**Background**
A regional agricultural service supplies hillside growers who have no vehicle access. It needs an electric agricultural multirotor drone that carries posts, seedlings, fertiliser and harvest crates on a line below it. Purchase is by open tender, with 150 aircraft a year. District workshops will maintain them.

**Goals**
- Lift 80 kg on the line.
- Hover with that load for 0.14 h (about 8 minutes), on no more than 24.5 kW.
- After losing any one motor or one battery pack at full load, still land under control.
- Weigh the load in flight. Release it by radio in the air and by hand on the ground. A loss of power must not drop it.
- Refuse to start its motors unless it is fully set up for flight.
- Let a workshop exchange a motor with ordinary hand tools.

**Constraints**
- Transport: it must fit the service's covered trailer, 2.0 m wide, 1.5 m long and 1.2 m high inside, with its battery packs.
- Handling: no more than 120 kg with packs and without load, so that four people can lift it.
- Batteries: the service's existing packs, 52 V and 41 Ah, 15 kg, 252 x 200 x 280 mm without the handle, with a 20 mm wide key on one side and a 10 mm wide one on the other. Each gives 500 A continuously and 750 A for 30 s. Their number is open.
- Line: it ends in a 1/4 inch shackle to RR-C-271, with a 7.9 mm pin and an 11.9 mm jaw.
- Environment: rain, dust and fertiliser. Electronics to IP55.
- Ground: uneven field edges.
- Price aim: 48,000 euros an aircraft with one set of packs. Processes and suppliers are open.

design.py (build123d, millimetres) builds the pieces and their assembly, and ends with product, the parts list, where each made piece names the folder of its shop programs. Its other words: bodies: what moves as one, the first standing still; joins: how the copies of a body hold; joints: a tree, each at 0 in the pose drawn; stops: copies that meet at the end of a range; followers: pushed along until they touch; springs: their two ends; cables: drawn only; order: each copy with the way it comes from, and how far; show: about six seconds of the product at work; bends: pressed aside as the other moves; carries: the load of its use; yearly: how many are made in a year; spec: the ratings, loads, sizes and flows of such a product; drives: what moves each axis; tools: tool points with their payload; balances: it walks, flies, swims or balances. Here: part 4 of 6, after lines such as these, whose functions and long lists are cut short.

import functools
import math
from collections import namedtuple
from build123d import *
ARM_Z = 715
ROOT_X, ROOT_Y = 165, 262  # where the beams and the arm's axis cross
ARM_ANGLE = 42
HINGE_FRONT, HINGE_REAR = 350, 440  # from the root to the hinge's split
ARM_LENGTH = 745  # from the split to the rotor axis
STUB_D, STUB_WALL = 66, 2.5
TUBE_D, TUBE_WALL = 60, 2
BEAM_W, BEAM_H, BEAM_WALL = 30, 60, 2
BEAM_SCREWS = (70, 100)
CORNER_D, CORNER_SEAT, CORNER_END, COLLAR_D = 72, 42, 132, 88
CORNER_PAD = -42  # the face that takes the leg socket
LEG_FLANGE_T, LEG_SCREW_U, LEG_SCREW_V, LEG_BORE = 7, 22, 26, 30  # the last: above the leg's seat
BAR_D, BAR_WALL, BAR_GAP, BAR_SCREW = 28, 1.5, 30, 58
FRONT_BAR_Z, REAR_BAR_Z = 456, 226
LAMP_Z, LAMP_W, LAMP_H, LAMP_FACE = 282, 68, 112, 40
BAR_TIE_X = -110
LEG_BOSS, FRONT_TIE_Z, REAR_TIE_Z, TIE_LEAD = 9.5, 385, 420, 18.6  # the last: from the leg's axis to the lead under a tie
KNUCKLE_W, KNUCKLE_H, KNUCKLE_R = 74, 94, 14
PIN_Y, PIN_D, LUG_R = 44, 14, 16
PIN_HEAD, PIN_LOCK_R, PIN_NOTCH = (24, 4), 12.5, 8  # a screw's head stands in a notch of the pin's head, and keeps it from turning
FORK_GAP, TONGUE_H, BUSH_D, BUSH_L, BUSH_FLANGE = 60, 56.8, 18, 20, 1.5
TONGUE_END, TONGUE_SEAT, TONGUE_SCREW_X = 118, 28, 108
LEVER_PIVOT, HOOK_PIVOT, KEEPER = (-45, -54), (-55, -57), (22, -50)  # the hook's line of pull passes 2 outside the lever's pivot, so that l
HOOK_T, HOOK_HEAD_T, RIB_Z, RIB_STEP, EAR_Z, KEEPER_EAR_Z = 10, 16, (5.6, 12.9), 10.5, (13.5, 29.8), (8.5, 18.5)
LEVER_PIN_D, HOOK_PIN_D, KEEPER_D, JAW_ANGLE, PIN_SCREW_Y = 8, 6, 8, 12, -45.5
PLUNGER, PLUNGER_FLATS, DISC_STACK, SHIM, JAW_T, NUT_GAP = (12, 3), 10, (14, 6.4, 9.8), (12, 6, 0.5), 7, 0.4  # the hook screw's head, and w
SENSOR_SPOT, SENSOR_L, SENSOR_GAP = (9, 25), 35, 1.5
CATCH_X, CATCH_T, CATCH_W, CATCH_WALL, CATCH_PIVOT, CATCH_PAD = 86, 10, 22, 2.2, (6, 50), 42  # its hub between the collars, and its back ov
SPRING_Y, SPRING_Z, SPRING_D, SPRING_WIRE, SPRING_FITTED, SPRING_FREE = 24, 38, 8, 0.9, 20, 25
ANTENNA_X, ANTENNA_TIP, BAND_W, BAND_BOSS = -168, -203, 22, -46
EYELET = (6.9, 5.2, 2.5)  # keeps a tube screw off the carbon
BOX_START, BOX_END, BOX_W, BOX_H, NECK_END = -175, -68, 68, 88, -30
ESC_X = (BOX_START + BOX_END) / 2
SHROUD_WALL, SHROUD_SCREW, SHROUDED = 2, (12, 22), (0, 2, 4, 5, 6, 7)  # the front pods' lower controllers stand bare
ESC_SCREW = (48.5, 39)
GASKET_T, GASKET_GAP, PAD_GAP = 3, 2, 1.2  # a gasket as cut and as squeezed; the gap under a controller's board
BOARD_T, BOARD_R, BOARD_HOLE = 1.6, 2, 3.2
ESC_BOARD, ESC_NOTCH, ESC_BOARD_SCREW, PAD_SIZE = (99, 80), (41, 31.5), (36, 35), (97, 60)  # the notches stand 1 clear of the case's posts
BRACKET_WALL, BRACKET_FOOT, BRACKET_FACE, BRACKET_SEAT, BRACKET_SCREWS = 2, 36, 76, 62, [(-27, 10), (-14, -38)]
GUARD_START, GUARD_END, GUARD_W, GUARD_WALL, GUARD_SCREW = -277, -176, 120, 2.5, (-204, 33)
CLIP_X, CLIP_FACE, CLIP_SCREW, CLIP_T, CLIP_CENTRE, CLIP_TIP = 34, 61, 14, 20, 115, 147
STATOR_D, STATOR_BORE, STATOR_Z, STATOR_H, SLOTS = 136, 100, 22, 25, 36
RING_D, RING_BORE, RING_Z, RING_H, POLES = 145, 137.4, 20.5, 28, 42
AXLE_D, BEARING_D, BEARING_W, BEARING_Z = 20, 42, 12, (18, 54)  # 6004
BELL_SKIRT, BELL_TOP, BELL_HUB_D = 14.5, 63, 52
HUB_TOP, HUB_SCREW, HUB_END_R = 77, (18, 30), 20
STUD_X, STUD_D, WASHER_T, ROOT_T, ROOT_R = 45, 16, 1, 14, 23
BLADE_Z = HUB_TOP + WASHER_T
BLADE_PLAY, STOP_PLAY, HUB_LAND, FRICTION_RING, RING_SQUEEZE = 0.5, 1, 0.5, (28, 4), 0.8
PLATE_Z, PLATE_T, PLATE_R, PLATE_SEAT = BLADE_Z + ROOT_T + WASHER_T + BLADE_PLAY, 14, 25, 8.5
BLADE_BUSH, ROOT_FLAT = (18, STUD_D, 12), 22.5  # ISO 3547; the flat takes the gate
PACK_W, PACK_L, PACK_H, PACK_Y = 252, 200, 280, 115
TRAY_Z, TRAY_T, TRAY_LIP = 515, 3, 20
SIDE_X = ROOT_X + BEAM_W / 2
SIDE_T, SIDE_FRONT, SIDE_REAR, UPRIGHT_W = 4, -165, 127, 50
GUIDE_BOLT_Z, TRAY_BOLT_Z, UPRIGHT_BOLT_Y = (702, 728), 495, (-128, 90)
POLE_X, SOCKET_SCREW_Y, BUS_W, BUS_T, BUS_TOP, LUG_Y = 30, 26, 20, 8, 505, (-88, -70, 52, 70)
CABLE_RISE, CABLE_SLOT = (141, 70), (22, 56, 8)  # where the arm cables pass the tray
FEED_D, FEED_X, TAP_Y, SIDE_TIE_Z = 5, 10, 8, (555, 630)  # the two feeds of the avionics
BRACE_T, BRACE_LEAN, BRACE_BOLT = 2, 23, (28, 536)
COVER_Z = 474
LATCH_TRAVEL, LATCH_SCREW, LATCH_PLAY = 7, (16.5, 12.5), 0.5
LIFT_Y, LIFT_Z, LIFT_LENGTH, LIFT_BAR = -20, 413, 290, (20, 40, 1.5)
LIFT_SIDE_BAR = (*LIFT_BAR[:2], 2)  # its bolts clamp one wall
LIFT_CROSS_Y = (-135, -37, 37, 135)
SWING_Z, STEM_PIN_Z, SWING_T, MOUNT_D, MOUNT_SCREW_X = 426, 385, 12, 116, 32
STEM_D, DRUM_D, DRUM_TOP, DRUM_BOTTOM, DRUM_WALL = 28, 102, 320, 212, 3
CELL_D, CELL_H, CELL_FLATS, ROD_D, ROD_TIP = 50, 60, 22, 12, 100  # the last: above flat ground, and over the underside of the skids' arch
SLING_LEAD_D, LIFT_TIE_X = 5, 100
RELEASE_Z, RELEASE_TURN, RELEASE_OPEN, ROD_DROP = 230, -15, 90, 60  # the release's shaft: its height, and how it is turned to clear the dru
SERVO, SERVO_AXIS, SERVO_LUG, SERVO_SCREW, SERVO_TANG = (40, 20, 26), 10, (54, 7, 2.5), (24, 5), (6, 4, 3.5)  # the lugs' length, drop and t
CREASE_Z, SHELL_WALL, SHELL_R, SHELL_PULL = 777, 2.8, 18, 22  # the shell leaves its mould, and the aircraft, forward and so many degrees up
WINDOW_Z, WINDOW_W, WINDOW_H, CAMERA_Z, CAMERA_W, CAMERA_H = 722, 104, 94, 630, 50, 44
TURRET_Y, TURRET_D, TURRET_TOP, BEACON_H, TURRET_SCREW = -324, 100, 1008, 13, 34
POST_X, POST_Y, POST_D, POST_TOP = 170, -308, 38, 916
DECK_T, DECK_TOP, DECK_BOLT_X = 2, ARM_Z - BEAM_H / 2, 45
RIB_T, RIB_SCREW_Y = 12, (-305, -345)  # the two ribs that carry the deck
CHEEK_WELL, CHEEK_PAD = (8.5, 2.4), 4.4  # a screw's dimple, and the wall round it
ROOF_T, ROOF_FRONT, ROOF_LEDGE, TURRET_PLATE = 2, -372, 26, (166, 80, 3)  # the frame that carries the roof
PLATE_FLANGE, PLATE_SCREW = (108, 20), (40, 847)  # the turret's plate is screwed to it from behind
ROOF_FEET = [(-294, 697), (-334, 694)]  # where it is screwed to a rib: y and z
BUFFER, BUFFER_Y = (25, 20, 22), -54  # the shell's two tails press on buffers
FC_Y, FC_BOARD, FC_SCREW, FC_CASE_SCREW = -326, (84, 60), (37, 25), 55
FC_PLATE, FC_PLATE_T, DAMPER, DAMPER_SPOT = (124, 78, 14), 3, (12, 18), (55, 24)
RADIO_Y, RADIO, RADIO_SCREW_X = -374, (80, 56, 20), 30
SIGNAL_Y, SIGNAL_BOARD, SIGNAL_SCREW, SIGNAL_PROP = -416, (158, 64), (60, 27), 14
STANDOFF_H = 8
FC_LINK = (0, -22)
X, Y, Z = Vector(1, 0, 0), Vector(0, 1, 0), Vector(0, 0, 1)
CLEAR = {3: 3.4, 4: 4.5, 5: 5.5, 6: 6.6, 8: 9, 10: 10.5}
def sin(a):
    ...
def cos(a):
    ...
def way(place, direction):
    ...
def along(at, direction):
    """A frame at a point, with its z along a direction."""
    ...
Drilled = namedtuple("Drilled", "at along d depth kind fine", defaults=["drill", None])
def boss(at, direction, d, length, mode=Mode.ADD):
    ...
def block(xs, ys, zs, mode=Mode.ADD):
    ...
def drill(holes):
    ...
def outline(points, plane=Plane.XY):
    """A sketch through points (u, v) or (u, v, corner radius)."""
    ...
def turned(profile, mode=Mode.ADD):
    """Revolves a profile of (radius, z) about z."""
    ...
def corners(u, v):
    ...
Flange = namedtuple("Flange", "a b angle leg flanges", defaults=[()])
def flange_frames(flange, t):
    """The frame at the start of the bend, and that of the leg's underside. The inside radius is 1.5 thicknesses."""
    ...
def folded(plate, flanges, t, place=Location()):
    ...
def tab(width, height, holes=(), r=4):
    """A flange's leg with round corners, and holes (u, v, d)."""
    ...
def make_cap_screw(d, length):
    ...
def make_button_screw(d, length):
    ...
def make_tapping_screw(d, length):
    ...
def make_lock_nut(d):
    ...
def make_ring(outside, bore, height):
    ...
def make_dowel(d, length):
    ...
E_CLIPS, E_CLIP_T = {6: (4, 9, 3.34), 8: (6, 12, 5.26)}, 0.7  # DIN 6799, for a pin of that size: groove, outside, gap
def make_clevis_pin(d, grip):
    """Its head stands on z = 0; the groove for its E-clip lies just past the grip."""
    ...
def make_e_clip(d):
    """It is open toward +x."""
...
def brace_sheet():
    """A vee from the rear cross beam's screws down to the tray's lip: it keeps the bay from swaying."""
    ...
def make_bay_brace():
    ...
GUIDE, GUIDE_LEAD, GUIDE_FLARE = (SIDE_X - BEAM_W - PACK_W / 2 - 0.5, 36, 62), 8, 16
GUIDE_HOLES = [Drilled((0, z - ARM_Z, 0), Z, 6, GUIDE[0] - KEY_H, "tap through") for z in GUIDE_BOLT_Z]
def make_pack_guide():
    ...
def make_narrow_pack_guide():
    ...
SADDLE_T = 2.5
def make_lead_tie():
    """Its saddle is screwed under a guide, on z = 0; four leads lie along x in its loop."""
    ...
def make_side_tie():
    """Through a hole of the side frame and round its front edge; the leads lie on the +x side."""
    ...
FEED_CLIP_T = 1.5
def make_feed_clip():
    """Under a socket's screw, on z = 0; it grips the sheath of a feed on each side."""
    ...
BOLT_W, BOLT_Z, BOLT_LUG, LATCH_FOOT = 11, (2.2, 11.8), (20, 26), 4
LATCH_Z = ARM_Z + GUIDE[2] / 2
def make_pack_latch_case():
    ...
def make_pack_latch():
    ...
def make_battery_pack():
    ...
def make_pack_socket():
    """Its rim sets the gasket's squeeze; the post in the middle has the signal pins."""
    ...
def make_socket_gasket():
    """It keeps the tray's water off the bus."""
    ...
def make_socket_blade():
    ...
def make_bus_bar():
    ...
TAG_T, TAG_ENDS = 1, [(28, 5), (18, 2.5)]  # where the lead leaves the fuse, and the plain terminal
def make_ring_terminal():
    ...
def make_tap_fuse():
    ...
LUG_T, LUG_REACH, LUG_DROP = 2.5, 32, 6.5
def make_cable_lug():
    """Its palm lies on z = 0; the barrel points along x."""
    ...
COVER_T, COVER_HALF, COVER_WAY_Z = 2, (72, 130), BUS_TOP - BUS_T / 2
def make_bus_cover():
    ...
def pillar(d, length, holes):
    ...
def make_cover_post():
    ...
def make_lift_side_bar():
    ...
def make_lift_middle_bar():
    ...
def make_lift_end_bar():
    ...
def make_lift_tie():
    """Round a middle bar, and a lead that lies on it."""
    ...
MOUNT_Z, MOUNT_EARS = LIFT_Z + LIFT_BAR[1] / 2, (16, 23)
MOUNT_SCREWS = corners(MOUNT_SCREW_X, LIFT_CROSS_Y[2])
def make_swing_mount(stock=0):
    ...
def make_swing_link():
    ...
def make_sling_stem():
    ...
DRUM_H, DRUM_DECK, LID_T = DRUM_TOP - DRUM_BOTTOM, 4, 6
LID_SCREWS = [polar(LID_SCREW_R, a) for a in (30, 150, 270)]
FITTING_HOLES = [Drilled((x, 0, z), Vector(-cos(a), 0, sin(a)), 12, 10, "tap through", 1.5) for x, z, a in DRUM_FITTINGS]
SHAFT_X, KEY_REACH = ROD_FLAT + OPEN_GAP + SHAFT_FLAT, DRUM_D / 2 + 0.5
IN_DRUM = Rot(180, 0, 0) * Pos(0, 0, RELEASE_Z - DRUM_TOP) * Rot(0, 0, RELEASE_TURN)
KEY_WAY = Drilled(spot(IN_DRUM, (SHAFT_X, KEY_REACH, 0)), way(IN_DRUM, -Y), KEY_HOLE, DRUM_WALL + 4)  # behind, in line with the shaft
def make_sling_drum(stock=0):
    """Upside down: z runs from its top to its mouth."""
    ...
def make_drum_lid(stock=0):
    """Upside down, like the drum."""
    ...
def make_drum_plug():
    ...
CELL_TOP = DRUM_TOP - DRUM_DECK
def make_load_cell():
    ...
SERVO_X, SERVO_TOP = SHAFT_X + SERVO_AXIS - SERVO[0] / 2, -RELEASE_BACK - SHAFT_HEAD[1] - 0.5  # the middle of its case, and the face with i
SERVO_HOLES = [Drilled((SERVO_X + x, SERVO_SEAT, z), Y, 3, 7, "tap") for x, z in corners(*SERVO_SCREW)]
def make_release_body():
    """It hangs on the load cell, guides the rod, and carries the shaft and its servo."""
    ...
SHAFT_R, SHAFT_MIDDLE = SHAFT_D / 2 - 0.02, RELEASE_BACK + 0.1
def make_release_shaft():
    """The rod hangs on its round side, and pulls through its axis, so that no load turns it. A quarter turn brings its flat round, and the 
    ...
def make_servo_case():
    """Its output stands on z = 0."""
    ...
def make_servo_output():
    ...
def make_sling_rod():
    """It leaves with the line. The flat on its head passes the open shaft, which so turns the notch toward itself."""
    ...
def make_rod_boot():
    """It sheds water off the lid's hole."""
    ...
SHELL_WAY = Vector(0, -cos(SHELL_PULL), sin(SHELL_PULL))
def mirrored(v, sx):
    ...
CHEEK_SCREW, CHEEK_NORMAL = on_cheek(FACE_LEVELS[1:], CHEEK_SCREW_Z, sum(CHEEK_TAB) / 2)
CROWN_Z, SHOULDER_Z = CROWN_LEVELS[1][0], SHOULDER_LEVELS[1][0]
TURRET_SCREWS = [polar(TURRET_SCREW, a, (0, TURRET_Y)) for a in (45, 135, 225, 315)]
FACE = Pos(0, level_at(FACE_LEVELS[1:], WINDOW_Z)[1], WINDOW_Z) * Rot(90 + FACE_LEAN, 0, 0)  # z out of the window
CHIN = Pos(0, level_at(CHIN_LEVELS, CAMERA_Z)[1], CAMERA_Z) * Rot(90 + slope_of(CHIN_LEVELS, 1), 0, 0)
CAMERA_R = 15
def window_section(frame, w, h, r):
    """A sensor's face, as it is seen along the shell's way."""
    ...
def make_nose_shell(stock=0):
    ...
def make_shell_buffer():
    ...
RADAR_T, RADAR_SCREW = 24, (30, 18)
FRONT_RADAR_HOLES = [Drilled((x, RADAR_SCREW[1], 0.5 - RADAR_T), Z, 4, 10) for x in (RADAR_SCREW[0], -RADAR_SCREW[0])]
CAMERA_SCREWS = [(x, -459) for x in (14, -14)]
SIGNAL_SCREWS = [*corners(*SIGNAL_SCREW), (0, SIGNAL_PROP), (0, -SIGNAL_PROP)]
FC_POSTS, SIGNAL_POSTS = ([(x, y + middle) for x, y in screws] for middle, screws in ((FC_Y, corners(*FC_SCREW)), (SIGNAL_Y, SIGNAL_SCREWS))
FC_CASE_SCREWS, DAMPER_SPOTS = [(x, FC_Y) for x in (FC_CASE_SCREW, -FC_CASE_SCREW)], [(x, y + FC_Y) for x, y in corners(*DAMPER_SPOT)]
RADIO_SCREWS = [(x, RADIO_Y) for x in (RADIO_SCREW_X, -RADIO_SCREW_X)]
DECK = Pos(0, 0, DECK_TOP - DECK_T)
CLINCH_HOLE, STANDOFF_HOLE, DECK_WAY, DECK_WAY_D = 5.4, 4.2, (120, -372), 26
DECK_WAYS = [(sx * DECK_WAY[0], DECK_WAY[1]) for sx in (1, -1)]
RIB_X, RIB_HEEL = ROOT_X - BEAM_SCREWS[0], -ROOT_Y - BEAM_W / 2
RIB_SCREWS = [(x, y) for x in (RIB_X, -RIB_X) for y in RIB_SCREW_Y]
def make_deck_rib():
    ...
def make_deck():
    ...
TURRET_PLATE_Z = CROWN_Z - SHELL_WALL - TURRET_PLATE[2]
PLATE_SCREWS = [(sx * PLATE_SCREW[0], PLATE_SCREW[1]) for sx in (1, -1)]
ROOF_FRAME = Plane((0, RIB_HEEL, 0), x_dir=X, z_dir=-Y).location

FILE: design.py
def roof_sheet():
    """Its back lies flat: x is the aircraft's, y the height. Each side has a ledge for the turret's plate."""
    t, bolt = ROOF_T, ROOT_X - BEAM_SCREWS[1]
    side, knee, foot = RIB_X - RIB_T / 2 - 2.5 * t, TURRET_PLATE_Z - 2.5 * t, DECK_TOP + 2
    top, back, toe = knee - 3, RIB_HEEL - 2.5 * t, ROOF_FEET[1][0] - 10
    reach, middle = back - ROOF_FRONT, (top + foot) / 2
    with BuildSketch() as plate:
        add(outline(both_sides([(side, foot), (side, top)])))
        add(outline([(0, foot + 36, 10), (side - 4, top - 20, 8), (4 - side, top - 20, 8)]), mode=Mode.SUBTRACT)
        with Locations(PLATE_SCREWS):
            Circle(CLEAR[4] / 2, mode=Mode.SUBTRACT)
        with Locations((bolt, ARM_Z), (-bolt, ARM_Z)):
            Circle(CLEAR[6] / 2, mode=Mode.SUBTRACT)

    def wall(sx):
        def flat(*points):
            return [(sx * (middle - z), back - y, *r) for y, z, *r in points]

        with BuildSketch() as sketch:
            add(outline(flat((back, foot), (back, top), (back - 3, top), (back - 3, knee), (ROOF_FRONT, knee), (ROOF_FRONT, knee - 20), (toe, foot, 4))))
            add(outline(flat((ROOF_FRONT + 22, knee - 22, 8), (back - 16, knee - 22, 8), (back - 16, foot + 40, 7), (toe + 14, foot + 40, 7))), mode=Mode.SUBTRACT)
            with Locations(flat(*ROOF_FEET)):
                Circle(CLINCH_HOLE / 2, mode=Mode.SUBTRACT)
        ledge = tab(reach - 3, ROOF_LEDGE)
        return Flange(*[(sx * side, foot), (sx * side, top)][::sx], 90, sketch.sketch, [Flange(*flat((ROOF_FRONT, knee), (back - 3, knee))[::sx], 90, ledge)])

    return plate.sketch, [wall(1), wall(-1)], t


def make_roof_frame():
    with BuildPart() as part:
        folded(*roof_sheet())
    return part.part


def turret_plate_sheet():
    """About the turret's axis. It lies on the roof frame's ledges, and its flange hangs between them."""
    (w, length, t), (flange, drop) = TURRET_PLATE, PLATE_FLANGE
    back = RIB_HEEL - ROOF_T - 2.5 * t - TURRET_Y
    with BuildSketch() as plate:
        add(outline(both_sides([(w / 2, back - length, 6), (w / 2, back - 6, 3), (flange / 2, back - 6, 2), (flange / 2, back)])))
        Circle(10, mode=Mode.SUBTRACT)
        with Locations([(x, y - TURRET_Y) for x, y in TURRET_SCREWS]):
            Circle(CLEAR[4] / 2, mode=Mode.SUBTRACT)
    return plate.sketch, [Flange((flange / 2, back), (-flange / 2, back), -90, tab(flange, drop, [(x, TURRET_PLATE_Z - 1.5 * t - z, CLINCH_HOLE) for x, z in PLATE_SCREWS]))], t


def make_turret_plate():
    with BuildPart() as part:
        folded(*turret_plate_sheet())
    return part.part


def make_flight_board():
    return bare_board(board_outline(FC_BOARD), corners(*FC_SCREW))


def make_signal_board():
    return bare_board(board_outline(SIGNAL_BOARD), SIGNAL_SCREWS)


# The flight controller is sealed between its plate and its case. The whole, 0.3 kg, floats on four gel mounts at 14 Hz, well under the rotors' 27 and 53 Hz.
FC_CASE, FC_WALL, FC_RIM, FC_FOOT = (FC_BOARD[0] + 10, FC_BOARD[1] + 10, 27), 2.2, 3, 4
FC_PLATE_Z = DECK_TOP + DAMPER[1]
FC_GLAND, FC_VENT = Drilled((*FC_LINK, FC_CASE[2] + 6), -Z, 12, 9, "tap through", 1.5), Drilled((-28, FC_CASE[1] / 2, 16), -Y, 3, 4)
FC_CASE_HOLES = [*(Drilled((x, 0, FC_FOOT), -Z, CLEAR[4], FC_FOOT + GASKET_GAP + 1) for x in (FC_CASE_SCREW, -FC_CASE_SCREW)), FC_GLAND, FC_VENT]
DAMPER_HOLES = [Drilled((0, 0, 0), Z, 4, 5.5), Drilled((0, 0, DAMPER[1]), -Z, 4, 5.5)]


def flight_rim():
    w, d, h = FC_CASE
    with BuildSketch() as sketch:
        RectangleRounded(w + 2 * FC_RIM, d + 2 * FC_RIM, 5 + FC_RIM)
        RectangleRounded(w - 2 * FC_WALL, d - 2 * FC_WALL, 3, mode=Mode.SUBTRACT)
    return sketch.sketch


def make_flight_case(stock=0):
    w, d, h = FC_CASE
    with BuildPart() as part:
        with BuildSketch():
            RectangleRounded(w, d, 5)
        extrude(amount=h)
        with BuildSketch():
            add(flight_rim())
            SlotCenterToCenter(2 * FC_CASE_SCREW, 13)
        extrude(amount=FC_FOOT)
        with BuildSketch(Plane.XY.offset(h)):
            with GridLocations(8, 0, 11, 1):
                Rectangle(2.2, d - 6)
            with Locations(FC_LINK):
                RectangleRounded(18.2, 20, 1)
        extrude(amount=6)
        for x in (FC_CASE_SCREW, -FC_CASE_SCREW):
            boss((x, 0, 0), -Z, 9, GASKET_GAP + stock)
        with BuildSketch():
            RectangleRounded(w - 2 * FC_WALL, d - 2 * FC_WALL, 3)
        extrude(amount=h - FC_WALL, mode=Mode.SUBTRACT)
        if not stock:
            drill(FC_CASE_HOLES)
    return part.part


def make_flight_gasket():
    return flat_piece(flight_rim(), GASKET_T)


def flight_plate_outline():
    with BuildSketch() as sketch:
        RectangleRounded(*FC_PLATE)
        for places, d in ((FC_POSTS, STANDOFF_HOLE), (FC_CASE_SCREWS, CLINCH_HOLE), (DAMPER_SPOTS, CLEAR[4])):
            with Locations([(x, y - FC_Y) for x, y in places]):
                Circle(d / 2, mode=Mode.SUBTRACT)
    return sketch.sketch


def make_flight_plate():
    return flat_piece(flight_plate_outline(), FC_PLATE_T)


def make_damper():
    return pillar(*DAMPER, DAMPER_HOLES)


def make_case_vent():
    return pillar(10, 0.5, [Drilled((0, 0, 0), Z, 3, 0.3)])


RADIO_HOLES = [Drilled((x, 0, 0), -Z, 4, 10) for x in (RADIO_SCREW_X, -RADIO_SCREW_X)]
RADIO_PORTS = [(sx * (RADIO[0] / 2 + 9), sy * 10, -13) for sx, sy in ((1, 1), (-1, 1), (1, -1), (-1, -1))]  # SMA, for the arms in their order


def make_radio():
    """It hangs under the deck, which cools it."""
    with BuildPart() as part:
        with BuildSketch():
            RectangleRounded(*RADIO[:2], 4)
        extrude(amount=-RADIO[2])
        for port in RADIO_PORTS:
            boss(port, X * -math.copysign(1, port[0]), 6.4, 10)
        drill(RADIO_HOLES)
    return part.part


def make_forward_radar():
    """In the window's frame."""
    with BuildPart() as part:
        with BuildSketch(Plane.XY.offset(0.5)):
            RectangleRounded(WINDOW_W, WINDOW_H, 8)
        extrude(amount=-4)
        with BuildSketch(Plane.XY.offset(-3.5)):
            RectangleRounded(WINDOW_W - 6, WINDOW_H - 14, 6)
        extrude(amount=4 - RADAR_T)
        drill(FRONT_RADAR_HOLES)
    return part.part


CAMERA_HOLES = [Drilled((x, y, DECK_TOP - DECK_T), -Z, 4, 10) for x, y in CAMERA_SCREWS]


def make_camera():
    """Its rounded head stands out of the chin, with a bar across it under the lens."""
    with BuildPart() as part:
        extrude(window_section(CHIN, CAMERA_W, CAMERA_H, CAMERA_R).moved(Pos(SHELL_WAY * 25)), -60)
        split(bisect_by=Plane(CHIN).offset(6), keep=Keep.BOTTOM)
        fillet(part.faces().sort_by(Axis((0, 0, 0), way(CHIN, Z)))[-1].edges(), 3)
        with Locations(CHIN * Pos(0, 11, -1)):
            Sphere(9)
        with BuildSketch(Plane(CHIN).offset(5)), Locations((0, -4)):
            SlotOverall(34, 5)
        extrude(amount=2.5)
        block((-21, 21), (-470, -448), (CAMERA_Z - 15, DECK_TOP - DECK_T))
        drill(CAMERA_HOLES)
    return part.part


TURRET_FOOT, BEACON_BORE = 86, 86.5
TURRET_HOLES = [Drilled((x, y - TURRET_Y, 0), Z, 4, 10) for x, y in TURRET_SCREWS]
BEACON_PROFILE = [(TURRET_D / 2 + 1, BEACON_H), (TURRET_D / 2 + 7, 2), (TURRET_D / 2 + 7, 0)]


def make_turret():
    with BuildPart() as part:
        turned([(0, 0), (TURRET_FOOT / 2, 0), (TURRET_FOOT / 2, BEACON_H), (TURRET_D / 2, BEACON_H), (TURRET_D / 2, TURRET_TOP - CROWN_Z, 6), (0, TURRET_TOP - CROWN_Z)])
        drill(TURRET_HOLES)
    return part.part


def make_beacon_ring():
    with BuildPart() as part:
        turned([(BEACON_BORE / 2, BEACON_H), *BEACON_PROFILE, (BEACON_BORE / 2, 0)])
    return part.part


def make_antenna_post():
    with BuildPart() as part:
        turned([(0, -12), (6, -12), (6, 0), (25, 0), (25, 4), (POST_D / 2, 12, 8), (POST_D / 2, POST_TOP - SHOULDER_Z, 6), (0, POST_TOP - SHOULDER_Z)])
    return part.part


def make_cable_tie():
    """Round the leads above a deck grommet: it takes a pull off their plugs."""
    r = DECK_WAY_D / 2 - 1.4
    with BuildPart() as part:
        add(make_ring(2 * r + 2.4, 2 * r, 3.6))
        block((-3, 3), (r + 0.5, r + 5), (0, 4.5))
    return part.part


def make_thin_nut(d):
    with BuildPart() as part:
        with BuildSketch():
            RegularPolygon({8: 13, 12: 18}[d] / 2, 6, major_radius=False)
            Circle(d / 2, mode=Mode.SUBTRACT)
        extrude(amount=d / 2)
    return part.part


# ---- Where each copy stands. Arms: 0 front right, 1 front left, 2 rear right, 3 rear left. Motors: upper, then lower, arm by arm.
QUARTERS = [(1, -1), (-1, -1), (1, 1), (-1, 1)]
FOLD_SIDE = [-sx * sy for sx, sy in QUARTERS]  # +1 where the hinge pin is on the arm's left
ROTOR_POSE = [88, -86, 89, -91, 92, -94, 92, -82]
FLIP = Rot(180, 0, 0)
ARMS = [Pos(sx * ROOT_X, sy * ROOT_Y, ARM_Z) * Rot(0, 0, math.degrees(math.atan2(sy * sin(ARM_ANGLE), sx * cos(ARM_ANGLE)))) for sx, sy in QUARTERS]
DIAGONALS = [Pos(sx * ROOT_X, sy * ROOT_Y, ARM_Z) * Rot(0, 0, math.degrees(math.atan2(sy, sx))) for sx, sy in QUARTERS]
SPLITS = [arm * Pos(HINGE_FRONT if sy < 0 else HINGE_REAR, 0, 0) for arm, (sx, sy) in zip(ARMS, QUARTERS)]
HINGES = [split if side > 0 else split * FLIP for split, side in zip(SPLITS, FOLD_SIDE)]
PINS = [split * Pos(0, side * PIN_Y, 0) for split, side in zip(SPLITS, FOLD_SIDE)]
CATCHES = [split * Plane((CATCH_X - side * CATCH_T / 2, 0, 0), x_dir=Y * side, z_dir=X * side).location for split, side in zip(SPLITS, FOLD_SIDE)]
PODS = [split * Pos(ARM_LENGTH, 0, 0) for split in SPLITS]
POD_SIDES = [pod * Rot(turn, 0, 0) for pod in PODS for turn in (90, -90)]  # z toward the controller of the upper, then the lower motor
CASES = [side * Pos(ESC_X, 0, BOX_W / 2 + GASKET_GAP) for side in POD_SIDES]
ESC_BOARDS = [case * Pos(0, 0, ESC_FLOOR - PAD_GAP) * FLIP for case in CASES]
MOTORS = [pod * seat for pod in PODS for seat in MOTOR_SEATS]
ROTORS = [motor * Rot(0, 0, turn) for motor, turn in zip(MOTORS, ROTOR_POSE)]
STUDS = [rotor * Rot(0, 0, turn) * Pos(STUD_X, 0, 0) for rotor in ROTORS for turn in (0, 180)]
BLADES = [stud * (Pos(0, 0, BLADE_Z + ROOT_T) * FLIP if b // 2 % 2 else Pos(0, 0, BLADE_Z)) for b, stud in enumerate(STUDS)]  # all lift upward
CLOCKWISE = [(FOLD_SIDE[m // 2] > 0) != bool(m % 2) for m in range(8)]  # seen from above
CLOCKWISE_BLADES, ANTICLOCKWISE_BLADES = ([blade for b, blade in enumerate(BLADES) if CLOCKWISE[b // 2] == hand] for hand in (True, False))
CLIPS = [PODS[k] * Plane((CLIP_X - side * CLIP_T / 2, side * CLIP_FACE, 0), x_dir=Y * side, z_dir=X * side).location for k in (2, 3) for side in [FOLD_SIDE[k]]]
SIDE_BEAMS = [Pos(sx * ROOT_X, 0, ARM_Z) * Rot(0, 0, sx * 90) for sx in (1, -1)]
CROSS_BEAMS = [Pos(0, sy * ROOT_Y, ARM_Z) * Rot(0, 0, 90 + sy * 90) for sy in (-1, 1)]
DUCTS = [beam * Pos(0, 0, -BEAM_H / 2) * FLIP for beam in SIDE_BEAMS]
TEES = [leg_frame(FRONT_BAR_Z if sy < 0 else REAR_BAR_Z, sx, sy, X * -sx) for sx, sy in QUARTERS]
LAMPS = [leg_frame(LAMP_Z, sx, -1, -Y) * Plane((0, 0, 0), x_dir=Y, z_dir=X).location for sx in (1, -1)]
REAR_BAR = Pos(0, leg_point(REAR_BAR_Z, 1, 1).Y, REAR_BAR_Z)
GUIDES = [Plane((sx * (SIDE_X - BEAM_W), y, ARM_Z), x_dir=Y * -sx, z_dir=X * -sx).location for sx in (1, -1) for y in (-PACK_Y, PACK_Y)]
PACKS = [Pos(0, y, TRAY_Z) for y in (-PACK_Y, PACK_Y)]
LATCHES = [Pos(SIDE_X - BEAM_W - GUIDE[0], y, LATCH_Z) for y in (-PACK_Y, PACK_Y)]
LEG_TIES = [*(leg_frame(FRONT_TIE_Z, sx, -1, -Y) for sx in (1, -1)), leg_frame(REAR_TIE_Z, 1, 1, -X)]
BUS_BARS = [Pos(sx * POLE_X, 0, BUS_TOP - BUS_T / 2) * Rot(0, 0, sx * 90) for sx in (1, -1)]  # plus, minus
TAPS = [Pos(sx * POLE_X, sy * TAP_Y, BUS_TOP - BUS_T) * Rot(0, 0, sy * 90) * FLIP for sx in (1, -1) for sy in (-1, 1)]  # plus, then minus; the left feed's in front
FEED_CLIPS = [Pos(x, y, TRAY_Z - TRAY_T) * FLIP for x, y in SOCKET_SCREWS[2:]]
LEAD_TIES = [Pos(sx * CABLE_RISE[0], sy * PACK_Y, ARM_Z - GUIDE[2] / 2) * Rot(0, 0, sy * 90) for sx in (1, -1) for sy in (-1, 1)]
PLUNGERS = [frame * PLUNGER_AXIS for frame in HINGES]
SWING_PIN, STEM_PIN = Plane((0, LIFT_Y - MOUNT_EARS[1], SWING_Z), x_dir=Z, z_dir=-Y).location, Plane((-STEM_D / 2, LIFT_Y, STEM_PIN_Z), x_dir=Y, z_dir=-X).location
ROOF_BOLTS = [along((sx * (RIB_X + RIB_T / 2), y, z), X * sx) for sx in (1, -1) for y, z in ROOF_FEET]
PLATE_BOLTS = [along((x, RIB_HEEL, z), Y) for x, z in PLATE_SCREWS]
BRACE = Plane(BRACE_TOP, x_dir=-X, z_dir=Y).location * flange_frames(brace_sheet()[1][0], BRACE_T)[1].inverse()
BRACE_BOLTS = [along((x, LIP_Y, BRACE_BOLT[1]), Y) for x in (BRACE_BOLT[0], -BRACE_BOLT[0])]
# For each arm its plus and its minus lug: the bar, and the hole.
LUG_SPOTS = [(POLE_X, -70), (-POLE_X, -52), (POLE_X, -88), (-POLE_X, -70), (POLE_X, 70), (-POLE_X, 88), (POLE_X, 52), (-POLE_X, 70)]
LUGS = [Pos(x, y, BUS_TOP - BUS_T) * Rot(0, 0, 90 - 90 * QUARTERS[i // 2][0]) * FLIP for i, (x, y) in enumerate(LUG_SPOTS)]
MOUNT = Pos(0, LIFT_Y, MOUNT_Z)
DRUM = Pos(0, LIFT_Y, DRUM_TOP) * FLIP
DRUM_LID, RELEASE = DRUM * Pos(0, 0, DRUM_H), DRUM * IN_DRUM
SHAFT, SERVO_PLACE = (RELEASE * Plane((SHAFT_X, y, 0), x_dir=X, z_dir=Y).location for y in (-SHAFT_MIDDLE, SERVO_TOP))
FC_PLACE, SIGNAL_PLACE = Pos(0, FC_Y, FC_PLATE_Z + STANDOFF_H), Pos(0, SIGNAL_Y, DECK_TOP - DECK_T + STANDOFF_H)
FC_CASE_PLACE, RADIO_PLACE = Pos(0, FC_Y, FC_PLATE_Z + FC_PLATE_T + GASKET_GAP), Pos(0, RADIO_Y, DECK_TOP - DECK_T)
TURRET = Pos(0, TURRET_Y, CROWN_Z)
CHEEKS = [along(mirrored(CHEEK_SCREW, sx), mirrored(CHEEK_NORMAL, sx)) for sx in (1, -1)]


def over(hole, gap=0):
    """Where a screw's head bears, a gap before a hole's mouth."""
    return along(Vector(hole.at) - Vector(hole.along) * gap, -Vector(hole.along))


def each(frames, *offsets):
    return [frame * offset for frame in frames for offset in offsets]


def on(points, z, direction=Z):
    return [along((x, y, z), direction) for x, y in points]


def past(grip):
    """Where a clevis pin's E-clip lies."""
    return Pos(0, 0, -grip - 0.12 - E_CLIP_T)


def eyelet(hole, d):
    """In a tube's wall under a screw, sunk just below its round face."""
    return along(Vector(Vector(hole.at).X, 0, 0) - Vector(hole.along) * (d / 2 - 0.25 - EYELET[2]), -Vector(hole.along))


def side_bolts(z, x, sign):
    return [along((sx * x, y, z), X * sx * sign) for sx in (1, -1) for y in UPRIGHT_BOLT_Y]


def corner_screw(k, hole, gap):
    hand = QUARTERS[k][0] * QUARTERS[k][1]
    return ARMS[k] * over(hole._replace(at=(hole.at.X, hand * hole.at.Y, hole.at.Z), along=(hole.along.X, hand * hole.along.Y, hole.along.Z)), gap)


def beam_screws(*which):
    """For each: the corner, its hole, and what lies under the head."""
    return [corner_screw(k, CORNER_CROSS_HOLES[i], BEAM_W / 2 - SPIGOT_SIDE + under) for k, i, under in which]


def facing(frame, k):
    """Across an arm: x toward its hinge pin, y up, and the middle of a plug's thickness at the origin."""
    return frame * Plane((0, 0, 0), x_dir=Y * FOLD_SIDE[k], z_dir=X * FOLD_SIDE[k]).location * Pos(0, 0, -GROMMET_T / 2)


PLACES = {
    "Left corner": [ARMS[0], ARMS[3]],
    "Right corner": [ARMS[1], ARMS[2]],
    "Side beam": SIDE_BEAMS,
    "Cross beam": CROSS_BEAMS,
    "Beam screw": beam_screws(*((k, i, (BRACE_T if k > 1 else ROOF_T) * (i > 1)) for k in range(4) for i in range(4) if k > 1 or i != 2)),
    "Bay brace": [BRACE],
    "Deck rib": [Plane((x - RIB_T / 2, 0, 0), x_dir=Y, z_dir=X).location for x in (RIB_X, -RIB_X)],
    "Rib bolt": beam_screws((0, 2, RIB_T), (1, 2, RIB_T)),
    "Roof frame": [ROOF_FRAME],
    "Roof clinch nut": each(PLATE_BOLTS, Pos(0, 0, -ROOF_T - TURRET_PLATE[2]) * FLIP) + each(ROOF_BOLTS, Pos(0, 0, -RIB_T - ROOF_T) * FLIP),
    "Roof screw": ROOF_BOLTS,
    "Corner grommet": [facing(arm * Pos(-23, 0, 0), k) for k, arm in enumerate(ARMS)],
    "Beam sleeve": each(SIDE_BEAMS, *(along((x, BEAM_W / 2 - BEAM_WALL, z), -Y) for x, z in SLEEVE_SPOTS)),
    "Cable duct": DUCTS,
    "Duct screw": each(DUCTS, *on([hole.at[:2] for hole in DUCT_HOLES], DUCT[2])),
    "Duct lid": DUCTS,
    "Leg socket": DIAGONALS,
    "Leg flange screw": each(DIAGONALS, *on(LEG_SCREWS, CORNER_PAD - LEG_FLANGE_T, -Z)),
    "Leg screw": each(DIAGONALS, *map(over, LEG_LOCKS)),
    "Leg loop": [Location(), Rot(0, 0, 180)],
    "Leg tie": LEG_TIES,
    "Tee clamp": TEES,
    "Tee screw": each(TEES, over(TEE_HOLES[0]), over(TEE_HOLES[2])),
    "Bar screw": each(TEES, over(TEE_HOLES[4])),
    "Front bar": [Pos(0, leg_point(FRONT_BAR_Z).Y, FRONT_BAR_Z)],
    "Bar tie": [Plane((BAR_TIE_X, leg_point(FRONT_BAR_Z).Y, FRONT_BAR_Z), x_dir=Z, z_dir=X).location],
    "Rear bar": [REAR_BAR],
    "Lamp housing": LAMPS,
    "Lamp cap": LAMPS,
    "Lamp panel": LAMPS,
    "Lamp screw": each(LAMPS, *map(over, CAP_HOLES)),
    "Height radar": [REAR_BAR],
    "Height radar screw": each([REAR_BAR], *(over(hole, BAR_WALL - 0.2) for hole in RADAR_HOLES)),
    "Side frame": [Plane((x, 0, 0), x_dir=Y, z_dir=X).location for x in (SIDE_X, -SIDE_X - SIDE_T)],
    "Pack guide": GUIDES[:2],
    "Narrow pack guide": GUIDES[2:],
    "Guide bolt": each(GUIDES, *(over(hole, BEAM_W + SIDE_T) for hole in GUIDE_HOLES)),
    "Lead tie": LEAD_TIES,
    "Lead tie screw": each(LEAD_TIES, Pos(0, 0, -SADDLE_T) * FLIP),
    "Side tie": [Plane((sx * SIDE_X, SIDE_FRONT, z), x_dir=X * -sx, z_dir=Z * -sx).location for sx in (1, -1) for z in SIDE_TIE_Z],
    "Battery tray": [Pos(0, 0, TRAY_Z - TRAY_T)],
    "Tray bolt": side_bolts(TRAY_BOLT_Z, SIDE_X + SIDE_T, 1),
    "Tray nut": side_bolts(TRAY_BOLT_Z, SIDE_X - TRAY_T, -1),
    "Brace bolt": each(BRACE_BOLTS, Pos(0, 0, -TRAY_T) * FLIP),
    "Brace nut": each(BRACE_BOLTS, Pos(0, 0, BRACE_T)),
    "Bay surround": [Location()],
    "Surround screw": [over(hole, TRAY_T) for hole in SURROUND_HOLES],
    "Tray grommet": on(corners(*CABLE_RISE), TRAY_Z - TRAY_T),
    "Socket gasket": each(PACKS, Pos(0, 0, (GASKET_GAP - GASKET_T) / 2)),
    "Pack socket": PACKS,
    "Socket blade": on(POLE_SPOTS, TRAY_Z),
    "Feed clip": FEED_CLIPS,
    "Socket screw": on(SOCKET_SCREWS[:2], TRAY_Z - TRAY_T, -Z) + each(FEED_CLIPS, Pos(0, 0, FEED_CLIP_T)),
    "Bus bar": BUS_BARS,
    "Pole screw": on(POLE_SPOTS, BUS_TOP - BUS_T, -Z),
    "Cable lug": LUGS,
    "Lug screw": each(LUGS, Pos(0, 0, LUG_T)),
    "Tap fuse": TAPS[:2],
    "Ring terminal": TAPS[2:],
    "Tap screw": each(TAPS, Pos(0, 0, TAG_T)),
    "Bus cover": [Pos(0, 0, COVER_Z)],
    "Cover post": [Pos(0, 0, COVER_Z + COVER_T)],
    "Cover screw": on([(0, 0)], TRAY_Z) + on([(0, 0)], COVER_Z, -Z),
    "Pack latch case": LATCHES,
    "Pack latch": LATCHES,
    "Latch screw": each(LATCHES, *on([(LATCH_SCREW[0], y) for y in (LATCH_SCREW[1], -LATCH_SCREW[1])], LATCH_FOOT)),
    "Battery pack": PACKS,
    "Lift side bar": [Pos(sx * (SIDE_X - LIFT_BAR[0] / 2), LIFT_Y, LIFT_Z) * Rot(0, 0, 90) * Rot(90 - 90 * sx, 0, 0) for sx in (1, -1)],
    "Lift middle bar": [Pos(0, LIFT_Y + y, LIFT_Z) for y in LIFT_CROSS_Y[1:3]],
    "Lift end bar": [Pos(0, LIFT_Y + y, LIFT_Z) for y in LIFT_CROSS_Y[::3]],
    "Lift bolt": side_bolts(LIFT_Z, SIDE_X + SIDE_T, 1),
    "Lift nut": side_bolts(LIFT_Z, SIDE_X - LIFT_SIDE_BAR[2], -1),
    "Lift tie": [Plane((x, LIFT_Y + LIFT_CROSS_Y[1], LIFT_Z), x_dir=Y, z_dir=X).location for x in (LIFT_TIE_X, -LIFT_TIE_X)],
    "Swing mount": [MOUNT],

    "Mount screw": each([MOUNT], *on(MOUNT_SCREWS, -LIFT_BAR[2], -Z)),
    "Swing pin": [SWING_PIN],
    "Swing link": [Plane((-SWING_T / 2, LIFT_Y, SWING_Z), x_dir=Y, z_dir=X).location],
    "Stem pin": [STEM_PIN],
    "Sling pin clip": [SWING_PIN * past(2 * MOUNT_EARS[1]), STEM_PIN * past(STEM_D)],
    "Sling stem": [Pos(0, LIFT_Y, DRUM_TOP)],
    "Sling drum": [DRUM],
    "Drum vent": each([DRUM], *map(over, FITTING_HOLES[2:])),
    "Drum gland": each([DRUM], *map(over, FITTING_HOLES[:2])),
    "Load cell": [Pos(0, LIFT_Y, CELL_TOP)],
    "Drum lid": [DRUM_LID],
    "Lid screw": each([DRUM_LID], *on(LID_SCREWS, LID_T)),
    "Drum plug": [DRUM * over(KEY_WAY)],
    "Release body": [RELEASE],
    "Release shaft": [SHAFT],
    "Release servo": [SERVO_PLACE],
    "Servo output": [SERVO_PLACE],
    "Servo screw": each([RELEASE], *(over(hole, SERVO_LUG[2]) for hole in SERVO_HOLES)),
    "Sling rod": [RELEASE * Pos(0, 0, ROD_TIP - RELEASE_Z)],
    "Rod nut": on([(0, LIFT_Y)], CELL_TOP - CELL_H, -Z),
    "Rod boot": [DRUM_LID * Pos(0, 0, 26) * FLIP],
    "Deck": [DECK],
    "Rib screw": on(RIB_SCREWS, DECK_TOP - DECK_T, -Z),
    "Deck grommet": on(DECK_WAYS, DECK_TOP - DECK_T),
    "Cable tie": on(DECK_WAYS, DECK_TOP + 1.5),
    "Deck bolt": on([(x, -ROOT_Y) for x in (DECK_BOLT_X, -DECK_BOLT_X)], DECK_TOP + BEAM_WALL),
    "Deck nut": on([(x, -ROOT_Y) for x in (DECK_BOLT_X, -DECK_BOLT_X)], DECK_TOP - DECK_T, -Z),
    "Board standoff": on(SIGNAL_POSTS, DECK_TOP - DECK_T) + on(FC_POSTS, FC_PLATE_Z),
    "Deck clinch nut": each(CHEEKS, Pos(0, 0, -CHEEK_PAD - DECK_T) * FLIP),
    "Signal board": [SIGNAL_PLACE],
    "Nose board screw": on(SIGNAL_POSTS, SIGNAL_PLACE.position.Z + BOARD_T) + on(FC_POSTS, FC_PLACE.position.Z + BOARD_T),
    "Damper": on(DAMPER_SPOTS, DECK_TOP),
    "Damper screw": on(DAMPER_SPOTS, DECK_TOP - DECK_T, -Z),
    "Flight plate": [Pos(0, FC_Y, FC_PLATE_Z)],
    "Flight plate screw": on(DAMPER_SPOTS, FC_PLATE_Z + FC_PLATE_T),
    "Plate clinch nut": on(FC_CASE_SCREWS, FC_PLATE_Z, -Z),
    "Flight board": [FC_PLACE],
    "Flight gasket": [FC_CASE_PLACE * Pos(0, 0, -(GASKET_GAP + GASKET_T) / 2)],
    "Flight case": [FC_CASE_PLACE],
    "Flight case screw": on(FC_CASE_SCREWS, FC_CASE_PLACE.position.Z + FC_FOOT),
    "Flight gland": [FC_CASE_PLACE * over(FC_GLAND)],
    "Case vent": [FC_CASE_PLACE * over(FC_VENT)],
    "Radio": [RADIO_PLACE],
    "Forward radar": [FACE],
    "Camera": [Location()],
    "Sensor screw": each([FACE], *(over(hole, DECK_T) for hole in FRONT_RADAR_HOLES)) + on(CAMERA_SCREWS + RADIO_SCREWS, DECK_TOP),
    "Nose shell": [Location()],
    "Shell buffer": on([(x, BUFFER_Y) for x in (ROOT_X, -ROOT_X)], ARM_Z + BEAM_H / 2),
    "Shell screw": each(CHEEKS, Pos(0, 0, -CHEEK_WELL[1])),
    "Turret plate screw": PLATE_BOLTS,
    "Turret": [TURRET],
    "Beacon ring": [TURRET],
    "Turret plate": [Pos(0, TURRET_Y, TURRET_PLATE_Z)],
    "Turret screw": on(TURRET_SCREWS, TURRET_PLATE_Z, -Z),
    "Antenna post": on([(x, POST_Y) for x in (POST_X, -POST_X)], SHOULDER_Z),
    "Antenna nut": on([(x, POST_Y) for x in (POST_X, -POST_X)], SHOULDER_Z - SHELL_WALL, -Z),
    "Front stub": each(ARMS[:2], Pos(CORNER_SEAT, 0, 0)),
    "Rear stub": each(ARMS[2:], Pos(CORNER_SEAT, 0, 0)),
    "Antenna band": each(SPLITS, Pos(ANTENNA_X, 0, 0)),
    "Rod antenna": each(SPLITS, Pos(ANTENNA_X, 0, BAND_BOSS)),
    "Fork knuckle": HINGES,
    "Tongue knuckle": HINGES,
    "Tube screw": each(ARMS, over(CORNER_CROSS_HOLES[4])) + each(HINGES, over(FORK_SCREW)) + each(HINGES, over(TONGUE_SCREW)) + each(PODS, over(POD_CROSS_HOLES[0])),
    "Tube eyelet": each(ARMS, eyelet(CORNER_CROSS_HOLES[4], STUB_D)) + each(HINGES, eyelet(FORK_SCREW, STUB_D)) + each(HINGES, eyelet(TONGUE_SCREW, TUBE_D)) + each(PODS, eyelet(POD_CROSS_HOLES[0], TUBE_D)),
    "Hinge bush": each(PINS, Pos(0, 0, TONGUE_H / 2), FLIP * Pos(0, 0, TONGUE_H / 2)),
    "Hinge pin": each(PINS, Pos(0, 0, KNUCKLE_H / 2)),
    "Pin lock screw": each(PINS, Pos(-PIN_LOCK_R, 0, KNUCKLE_H / 2)),
    "Pin cap": each(PINS, FLIP * Pos(0, 0, PIN_L - KNUCKLE_H / 2)),
    "Pin screw": each(PINS, FLIP * Pos(0, 0, PIN_L - KNUCKLE_H / 2 + PIN_CAP[2])),
    "Latch lever": HINGES,
    "Latch hook": HINGES,
    "Lever pin": each(HINGES, Pos(*LEVER_PIVOT, RIB_Z[0] + 0.2), Pos(*LEVER_PIVOT, -RIB_Z[0] - 0.2) * FLIP),
    "Lever pin washer": each(HINGES, *map(over, PIN_SCREWS)),
    "Lever pin screw": each(HINGES, *(over(hole, 1) for hole in PIN_SCREWS)),
    "Hook spring": HINGES,
    "Lock sensor": each(HINGES, along((SENSOR_SPOT[0], LEVER_BACK + SENSOR_GAP, SENSOR_SPOT[1]), -Y)),
    "Lock sensor nut": each(HINGES, Plane((SENSOR_SPOT[0], WAY_Y - WAY_W, SENSOR_SPOT[1]), x_dir=X, z_dir=Y).location),  # inside the knuckle; it keeps the gap as set
    "Hook pin": each(HINGES, Pos(*HOOK_PIVOT, RIB_STEP)),
    "Hook pin clip": each(HINGES, Pos(*HOOK_PIVOT, RIB_STEP) * past(2 * RIB_STEP)),
    "Hook screw": PLUNGERS,
    "Disc springs": PLUNGERS,
    "Hook shim": each(PLUNGERS, Pos(0, 0, DISC_STACK[2])),
    "Hook nut": PLUNGERS,
    "Keeper pin": each(HINGES, Pos(*KEEPER, KEEPER_EAR_Z[1])),
    "Keeper clip": each(HINGES, Pos(*KEEPER, KEEPER_EAR_Z[1]) * Rot(0, 0, 90) * past(2 * KEEPER_EAR_Z[1])),
    "Safety catch": CATCHES,
    "Catch pin": each(CATCHES, Pos(*CATCH_PIVOT, CATCH_T / 2 - 10)),
    "Catch spring": [split * Pos(CATCH_X, side * SPRING_Y, SPRING_Z) for split, side in zip(SPLITS, FOLD_SIDE)],
    "Arm tube": each(SPLITS, Pos(TONGUE_SEAT, 0, 0)),
    "Cable grip": each(PODS, POD_WAY * Plane((GRIP_X, 0, 0), x_dir=-Z, z_dir=X).location),
    "Pod": PODS,
    "Phase grommet": each(PODS, POD_WAY * Plane((-17.5, 0, 0), x_dir=Y, z_dir=X).location),
    "Position light": each(PODS, POD_AXIS),
    "Light screw": each(PODS, *(over(hole, 8) for hole in POD_CROSS_HOLES[1:3])),
    "Lead bracket": each(PODS, FLANK),
    "Bracket screw": each(PODS, *(over(hole, BRACKET_WALL) for hole in BRACKET_HOLES)),
    "Lead boot": each(PODS, FLANK),
    "Stow clip": CLIPS,
    "Clip screw": each(CLIPS, *(along((10, y, CLIP_T / 2), X) for y in (CLIP_SCREW, -CLIP_SCREW))),
    "Clip pad": each(CLIPS, *(along((CLIP_PAD_X, side * CLIP_PAD_Y, CLIP_T / 2), Y * side) for side in (1, -1))),
    "Controller case": CASES,
    "Controller gasket": each(CASES, Pos(0, 0, -(GASKET_GAP + GASKET_T) / 2)),
    "Thermal pad": each(CASES, Pos(0, 0, ESC_FLOOR - PAD_GAP)),
    "Controller board": ESC_BOARDS,
    "Controller board screw": each(ESC_BOARDS, *on(corners(*ESC_BOARD_SCREW), BOARD_T)),
    "Controller screw": each(CASES, *on(corners(*ESC_SCREW), ESC_SCREW_SEAT)),
    "Controller shroud": [CASES[m] for m in SHROUDED],
    "Shroud screw": [CASES[m] * over(SHROUD_HOLE, 1.5) for m in SHROUDED],
    "Guard": POD_SIDES,
    "Guard screw": each(POD_SIDES, *on([(GUARD_SCREW[0], y) for y in (GUARD_SCREW[1], -GUARD_SCREW[1])], GUARD_SEAT)),
    "Motor base": MOTORS,
    "Lead sleeve": each(MOTORS, *on(LEAD_SPOTS, 0)),
    "Base screw": each(MOTORS, *on(FOOT_SCREWS, BASE_FLOOR)),
    "Axle": MOTORS,
    "Stator": each(MOTORS, Pos(0, 0, STATOR_Z)),
    "Bearing inner ring": each(MOTORS, *(Pos(0, 0, z) for z in BEARING_Z)),
    "Bearing outer ring": each(MOTORS, *(Pos(0, 0, z) for z in BEARING_Z)),
    "Inner spacer": each(MOTORS, Pos(0, 0, BEARING_Z[0] + BEARING_W)),
    "Outer spacer": each(MOTORS, Pos(0, 0, BEARING_Z[0] + BEARING_W)),
    "Circlip": each(MOTORS, Pos(0, 0, GROOVE_Z + 0.05)),
    "Bell": ROTORS,
    "Magnet ring": each(ROTORS, Pos(0, 0, RING_Z)),
    "Cooling ring": each(ROTORS, Pos(0, 0, BELL_TOP)),
    "Cooling ring screw": each(ROTORS, *on(COOL_SCREWS, BELL_TOP + 2.5)),
    "Blade hub": each(ROTORS, Pos(0, 0, BELL_TOP)),
    "Hub screw": each(ROTORS, *on(corners(*HUB_SCREW), BELL_TOP + HUB_SEAT)),
    "Blade stud": each(STUDS, Pos(0, 0, BELL_TOP)),
    "Blade washer": each(STUDS, Pos(0, 0, HUB_TOP), Pos(0, 0, BLADE_Z + ROOT_T)),
    "Clockwise blade core": CLOCKWISE_BLADES,
    "Anticlockwise blade core": ANTICLOCKWISE_BLADES,
    "Clockwise blade": CLOCKWISE_BLADES,
    "Anticlockwise blade": ANTICLOCKWISE_BLADES,
    "Blade bush": each(BLADES, Pos(0, 0, (ROOT_T - BLADE_BUSH[2]) / 2)),
    "Friction ring": each(STUDS, Pos(0, 0, PLATE_Z + PLATE_GROOVE[2] - (FRICTION_RING[1] - RING_SQUEEZE) / 2)),
    "Top plate": each(ROTORS, Pos(0, 0, PLATE_Z)),
    "Blade screw": each(STUDS, Pos(0, 0, PLATE_Z + PLATE_SEAT)),
}


def copies(name, piece):
    return [place * piece for place in PLACES[name]]


if __name__ == "__main__":
    assembly = Compound(children=[
        *copies("Left corner", make_left_corner()),  # Left corner
        *copies("Right corner", make_right_corner()),  # Right corner
        *copies("Side beam", make_side_beam()),  # Side beam
        *copies("Cross beam", make_cross_beam()),  # Cross beam
        *copies("Beam screw", make_button_screw(6, 12)),  # Beam screw
        *copies("Bay brace", make_bay_brace()),  # Bay brace
        *copies("Deck rib", make_deck_rib()),  # Deck rib
        *copies("Rib bolt", make_button_screw(6, 25)),  # Rib bolt
        *copies("Roof frame", make_roof_frame()),  # Roof frame
        *copies("Roof clinch nut", make_clinch_nut()),  # Roof clinch nut
        *copies("Roof screw", make_button_screw(4, 16)),  # Roof screw
        *copies("Corner grommet", make_corner_grommet()),  # Corner grommet
        *copies("Beam sleeve", make_beam_sleeve()),  # Beam sleeve
        *copies("Cable duct", make_cable_duct()),  # Cable duct
        *copies("Duct screw", make_tapping_screw(4.2, 9.5)),  # Duct screw
        *copies("Duct lid", make_duct_lid()),  # Duct lid
        *copies("Leg socket", make_leg_socket()),  # Leg socket
        *copies("Leg flange screw", make_cap_screw(6, 18)),  # Leg flange screw
        *copies("Leg screw", make_cap_screw(5, 16)),  # Leg screw
        *copies("Leg loop", make_leg_loop()),  # Leg loop
        *copies("Leg tie", make_leg_tie()),  # Leg tie
        *copies("Tee clamp", make_tee_clamp()),  # Tee clamp
        *copies("Tee screw", make_cap_screw(5, 18)),  # Tee screw
        *copies("Bar screw", make_button_screw(5, 10)),  # Bar screw
        *copies("Front bar", make_front_bar()),  # Front bar
        *copies("Bar tie", make_bar_tie()),  # Bar tie
        *copies("Rear bar", make_rear_bar()),  # Rear bar
        *copies("Lamp housing", make_lamp_housing()),  # Lamp housing
        *copies("Lamp cap", make_lamp_cap()),  # Lamp cap
        *copies("Lamp panel", make_lamp_panel()),  # Lamp panel
        *copies("Lamp screw", make_cap_screw(5, 20)),  # Lamp screw
        *copies("Height radar", make_height_radar()),  # Height radar
        *copies("Height radar screw", make_cap_screw(5, 14)),  # Height radar screw
        *copies("Side frame", make_side_frame()),  # Side frame
        *copies("Pack guide", make_pack_guide()),  # Pack guide
        *copies("Narrow pack guide", make_narrow_pack_guide()),  # Narrow pack guide
        *copies("Guide bolt", make_cap_screw(6, 45)),  # Guide bolt
        *copies("Lead tie", make_lead_tie()),  # Lead tie
        *copies("Lead tie screw", make_button_screw(4, 10)),  # Lead tie screw
        *copies("Side tie", make_side_tie()),  # Side tie
        *copies("Battery tray", make_battery_tray()),  # Battery tray
        *copies("Tray bolt", make_button_screw(6, 16)),  # Tray bolt
        *copies("Tray nut", make_lock_nut(6)),  # Tray nut
        *copies("Brace bolt", make_button_screw(6, 16)),  # Brace bolt
        *copies("Brace nut", make_lock_nut(6)),  # Brace nut
        *copies("Bay surround", make_bay_surround()),  # Bay surround
        *copies("Surround screw", make_button_screw(4, 10)),  # Surround screw
        *copies("Tray grommet", make_slot_grommet(*CABLE_SLOT, TRAY_T)),  # Tray grommet
        *copies("Socket gasket", make_socket_gasket()),  # Socket gasket
        *copies("Pack socket", make_pack_socket()),  # Pack socket
        *copies("Socket blade", make_socket_blade()),  # Socket blade
        *copies("Feed clip", make_feed_clip()),  # Feed clip
        *copies("Socket screw", make_button_screw(4, 12)),  # Socket screw
        *copies("Bus bar", make_bus_bar()),  # Bus bar
        *copies("Pole screw", make_button_screw(8, 20)),  # Pole screw
        *copies("Cable lug", make_cable_lug()),  # Cable lug
        *copies("Lug screw", make_button_screw(6, 10)),  # Lug screw
        *copies("Tap fuse", make_tap_fuse()),  # Tap fuse
        *copies("Ring terminal", make_ring_terminal()),  # Ring terminal
        *copies("Tap screw", make_button_screw(4, 8)),  # Tap screw
        *copies("Bus cover", make_bus_cover()),  # Bus cover
        *copies("Cover post", make_cover_post()),  # Cover post
        *copies("Cover screw", make_button_screw(5, 10)),  # Cover screw
        *copies("Pack latch case", make_pack_latch_case()),  # Pack latch case
        *copies("Pack latch", make_pack_latch()),  # Pack latch
        *copies("Latch screw", make_button_screw(4, 12)),  # Latch screw
        *copies("Battery pack", make_battery_pack()),  # Battery pack
        *copies("Lift side bar", make_lift_side_bar()),  # Lift side bar
        *copies("Lift middle bar", make_lift_middle_bar()),  # Lift middle bar
        *copies("Lift end bar", make_lift_end_bar()),  # Lift end bar
        *copies("Lift bolt", make_button_screw(6, 16)),  # Lift bolt
        *copies("Lift nut", make_lock_nut(6)),  # Lift nut
        *copies("Lift tie", make_lift_tie()),  # Lift tie
        *copies("Swing mount", make_swing_mount()),  # Swing mount
        *copies("Mount screw", make_cap_screw(5, 12)),  # Mount screw
        *copies("Swing pin", make_clevis_pin(8, 2 * MOUNT_EARS[1])),  # Swing pin
        *copies("Swing link", make_swing_link()),  # Swing link
        *copies("Stem pin", make_clevis_pin(8, STEM_D)),  # Stem pin
        *copies("Sling pin clip", make_e_clip(8)),  # Sling pin clip
        *copies("Sling stem", make_sling_stem()),  # Sling stem
        *copies("Sling drum", make_sling_drum()),  # Sling drum
        *copies("Drum vent", make_screw_vent()),  # Drum vent
        *copies("Drum gland", make_low_gland()),  # Drum gland
        *copies("Load cell", make_load_cell()),  # Load cell
        *copies("Drum lid", make_drum_lid()),  # Drum lid
        *copies("Lid screw", make_button_screw(4, 12)),  # Lid screw
        *copies("Drum plug", make_drum_plug()),  # Drum plug
        *copies("Release body", make_release_body()),  # Release body
        *copies("Release shaft", make_release_shaft()),  # Release shaft
        *copies("Release servo", make_servo_case()),  # Release servo

        *copies("Servo output", make_servo_output()),  # Servo output
        *copies("Servo screw", make_button_screw(3, 8)),  # Servo screw
        *copies("Sling rod", make_sling_rod()),  # Sling rod
        *copies("Rod nut", make_thin_nut(12)),  # Rod nut
        *copies("Rod boot", make_rod_boot()),  # Rod boot
        *copies("Deck", make_deck()),  # Deck
        *copies("Rib screw", make_button_screw(4, 10)),  # Rib screw
        *copies("Deck grommet", make_grommet(DECK_WAY_D, DECK_T)),  # Deck grommet
        *copies("Cable tie", make_cable_tie()),  # Cable tie
        *copies("Deck bolt", make_cap_screw(6, 16)),  # Deck bolt
        *copies("Deck nut", make_lock_nut(6)),  # Deck nut
        *copies("Board standoff", make_ring(4.2, 3, STANDOFF_H)),  # Board standoff
        *copies("Deck clinch nut", make_clinch_nut()),  # Deck clinch nut
        *copies("Signal board", make_signal_board()),  # Signal board
        *copies("Nose board screw", make_button_screw(3, 6)),  # Nose board screw
        *copies("Damper", make_damper()),  # Damper
        *copies("Damper screw", make_button_screw(4, 6)),  # Damper screw
        *copies("Flight plate", make_flight_plate()),  # Flight plate
        *copies("Flight plate screw", make_button_screw(4, 8)),  # Flight plate screw
        *copies("Plate clinch nut", make_clinch_nut()),  # Plate clinch nut
        *copies("Flight board", make_flight_board()),  # Flight board
        *copies("Flight gasket", make_flight_gasket()),  # Flight gasket
        *copies("Flight case", make_flight_case()),  # Flight case
        *copies("Flight case screw", make_button_screw(4, 12)),  # Flight case screw
        *copies("Flight gland", make_gland()),  # Flight gland
        *copies("Case vent", make_case_vent()),  # Case vent
        *copies("Radio", make_radio()),  # Radio
        *copies("Forward radar", make_forward_radar()),  # Forward radar
        *copies("Camera", make_camera()),  # Camera
        *copies("Sensor screw", make_button_screw(4, 10)),  # Sensor screw
        *copies("Nose shell", make_nose_shell()),  # Nose shell
        *copies("Shell buffer", make_shell_buffer()),  # Shell buffer
        *copies("Shell screw", make_button_screw(4, 8)),  # Shell screw
        *copies("Turret plate screw", make_button_screw(4, 10)),  # Turret plate screw
        *copies("Turret", make_turret()),  # Turret
        *copies("Beacon ring", make_beacon_ring()),  # Beacon ring
        *copies("Turret plate", make_turret_plate()),  # Turret plate
        *copies("Turret screw", make_button_screw(4, 14)),  # Turret screw
        *copies("Antenna post", make_antenna_post()),  # Antenna post
        *copies("Antenna nut", make_thin_nut(12)),  # Antenna nut
        *copies("Front stub", make_front_stub()),  # Front stub
        *copies("Rear stub", make_rear_stub()),  # Rear stub
        *copies("Antenna band", make_antenna_band()),  # Antenna band
        *copies("Rod antenna", make_rod_antenna()),  # Rod antenna
        *copies("Fork knuckle", make_fork_knuckle()),  # Fork knuckle
        *copies("Tongue knuckle", make_tongue_knuckle()),  # Tongue knuckle
        *copies("Tube screw", make_button_screw(5, 10)),  # Tube screw
        *copies("Tube eyelet", make_ring(*EYELET)),  # Tube eyelet
        *copies("Hinge bush", make_hinge_bush()),  # Hinge bush
        *copies("Hinge pin", make_hinge_pin()),  # Hinge pin
        *copies("Pin lock screw", make_cap_screw(4, 10)),  # Pin lock screw
        *copies("Pin cap", make_pin_cap()),  # Pin cap
        *copies("Pin screw", make_button_screw(8, 16)),  # Pin screw
        *copies("Latch lever", make_latch_lever()),  # Latch lever
        *copies("Latch hook", make_latch_hook()),  # Latch hook
        *copies("Lever pin", make_dowel(LEVER_PIN_D, 24)),  # Lever pin
        *copies("Lever pin washer", make_ring(12, 4.3, 1)),  # Lever pin washer
        *copies("Lever pin screw", make_button_screw(4, 8)),  # Lever pin screw
        *copies("Hook spring", make_hook_spring()),  # Hook spring
        *copies("Lock sensor", make_lock_sensor()),  # Lock sensor
        *copies("Lock sensor nut", make_thin_nut(8)),  # Lock sensor nut
        *copies("Hook pin", make_clevis_pin(HOOK_PIN_D, 2 * RIB_STEP)),  # Hook pin
        *copies("Hook pin clip", make_e_clip(HOOK_PIN_D)),  # Hook pin clip
        *copies("Hook screw", make_hook_screw()),  # Hook screw
        *copies("Disc springs", make_ring(*DISC_STACK)),  # Disc springs
        *copies("Hook shim", make_ring(*SHIM)),  # Hook shim
        *copies("Hook nut", make_hook_nut()),  # Hook nut
        *copies("Keeper pin", make_clevis_pin(KEEPER_D, 2 * KEEPER_EAR_Z[1])),  # Keeper pin
        *copies("Keeper clip", make_e_clip(KEEPER_D)),  # Keeper clip
        *copies("Safety catch", make_safety_catch()),  # Safety catch
        *copies("Catch pin", make_dowel(4, 20)),  # Catch pin
        *copies("Catch spring", make_catch_spring()),  # Catch spring
        *copies("Arm tube", make_arm_tube()),  # Arm tube
        *copies("Cable grip", make_cable_grip()),  # Cable grip
        *copies("Pod", make_pod()),  # Pod
        *copies("Phase grommet", make_phase_grommet()),  # Phase grommet
        *copies("Position light", make_position_light()),  # Position light
        *copies("Light screw", make_cap_screw(4, 16)),  # Light screw
        *copies("Lead bracket", make_lead_bracket()),  # Lead bracket
        *copies("Bracket screw", make_button_screw(4, 8)),  # Bracket screw
        *copies("Lead boot", make_lead_boot()),  # Lead boot
        *copies("Stow clip", make_stow_clip()),  # Stow clip
        *copies("Clip screw", make_button_screw(5, 20)),  # Clip screw
        *copies("Clip pad", make_rubber_foot(*CLIP_PAD)),  # Clip pad
        *copies("Controller case", make_controller_case()),  # Controller case
        *copies("Controller gasket", make_controller_gasket()),  # Controller gasket
        *copies("Thermal pad", make_thermal_pad()),  # Thermal pad
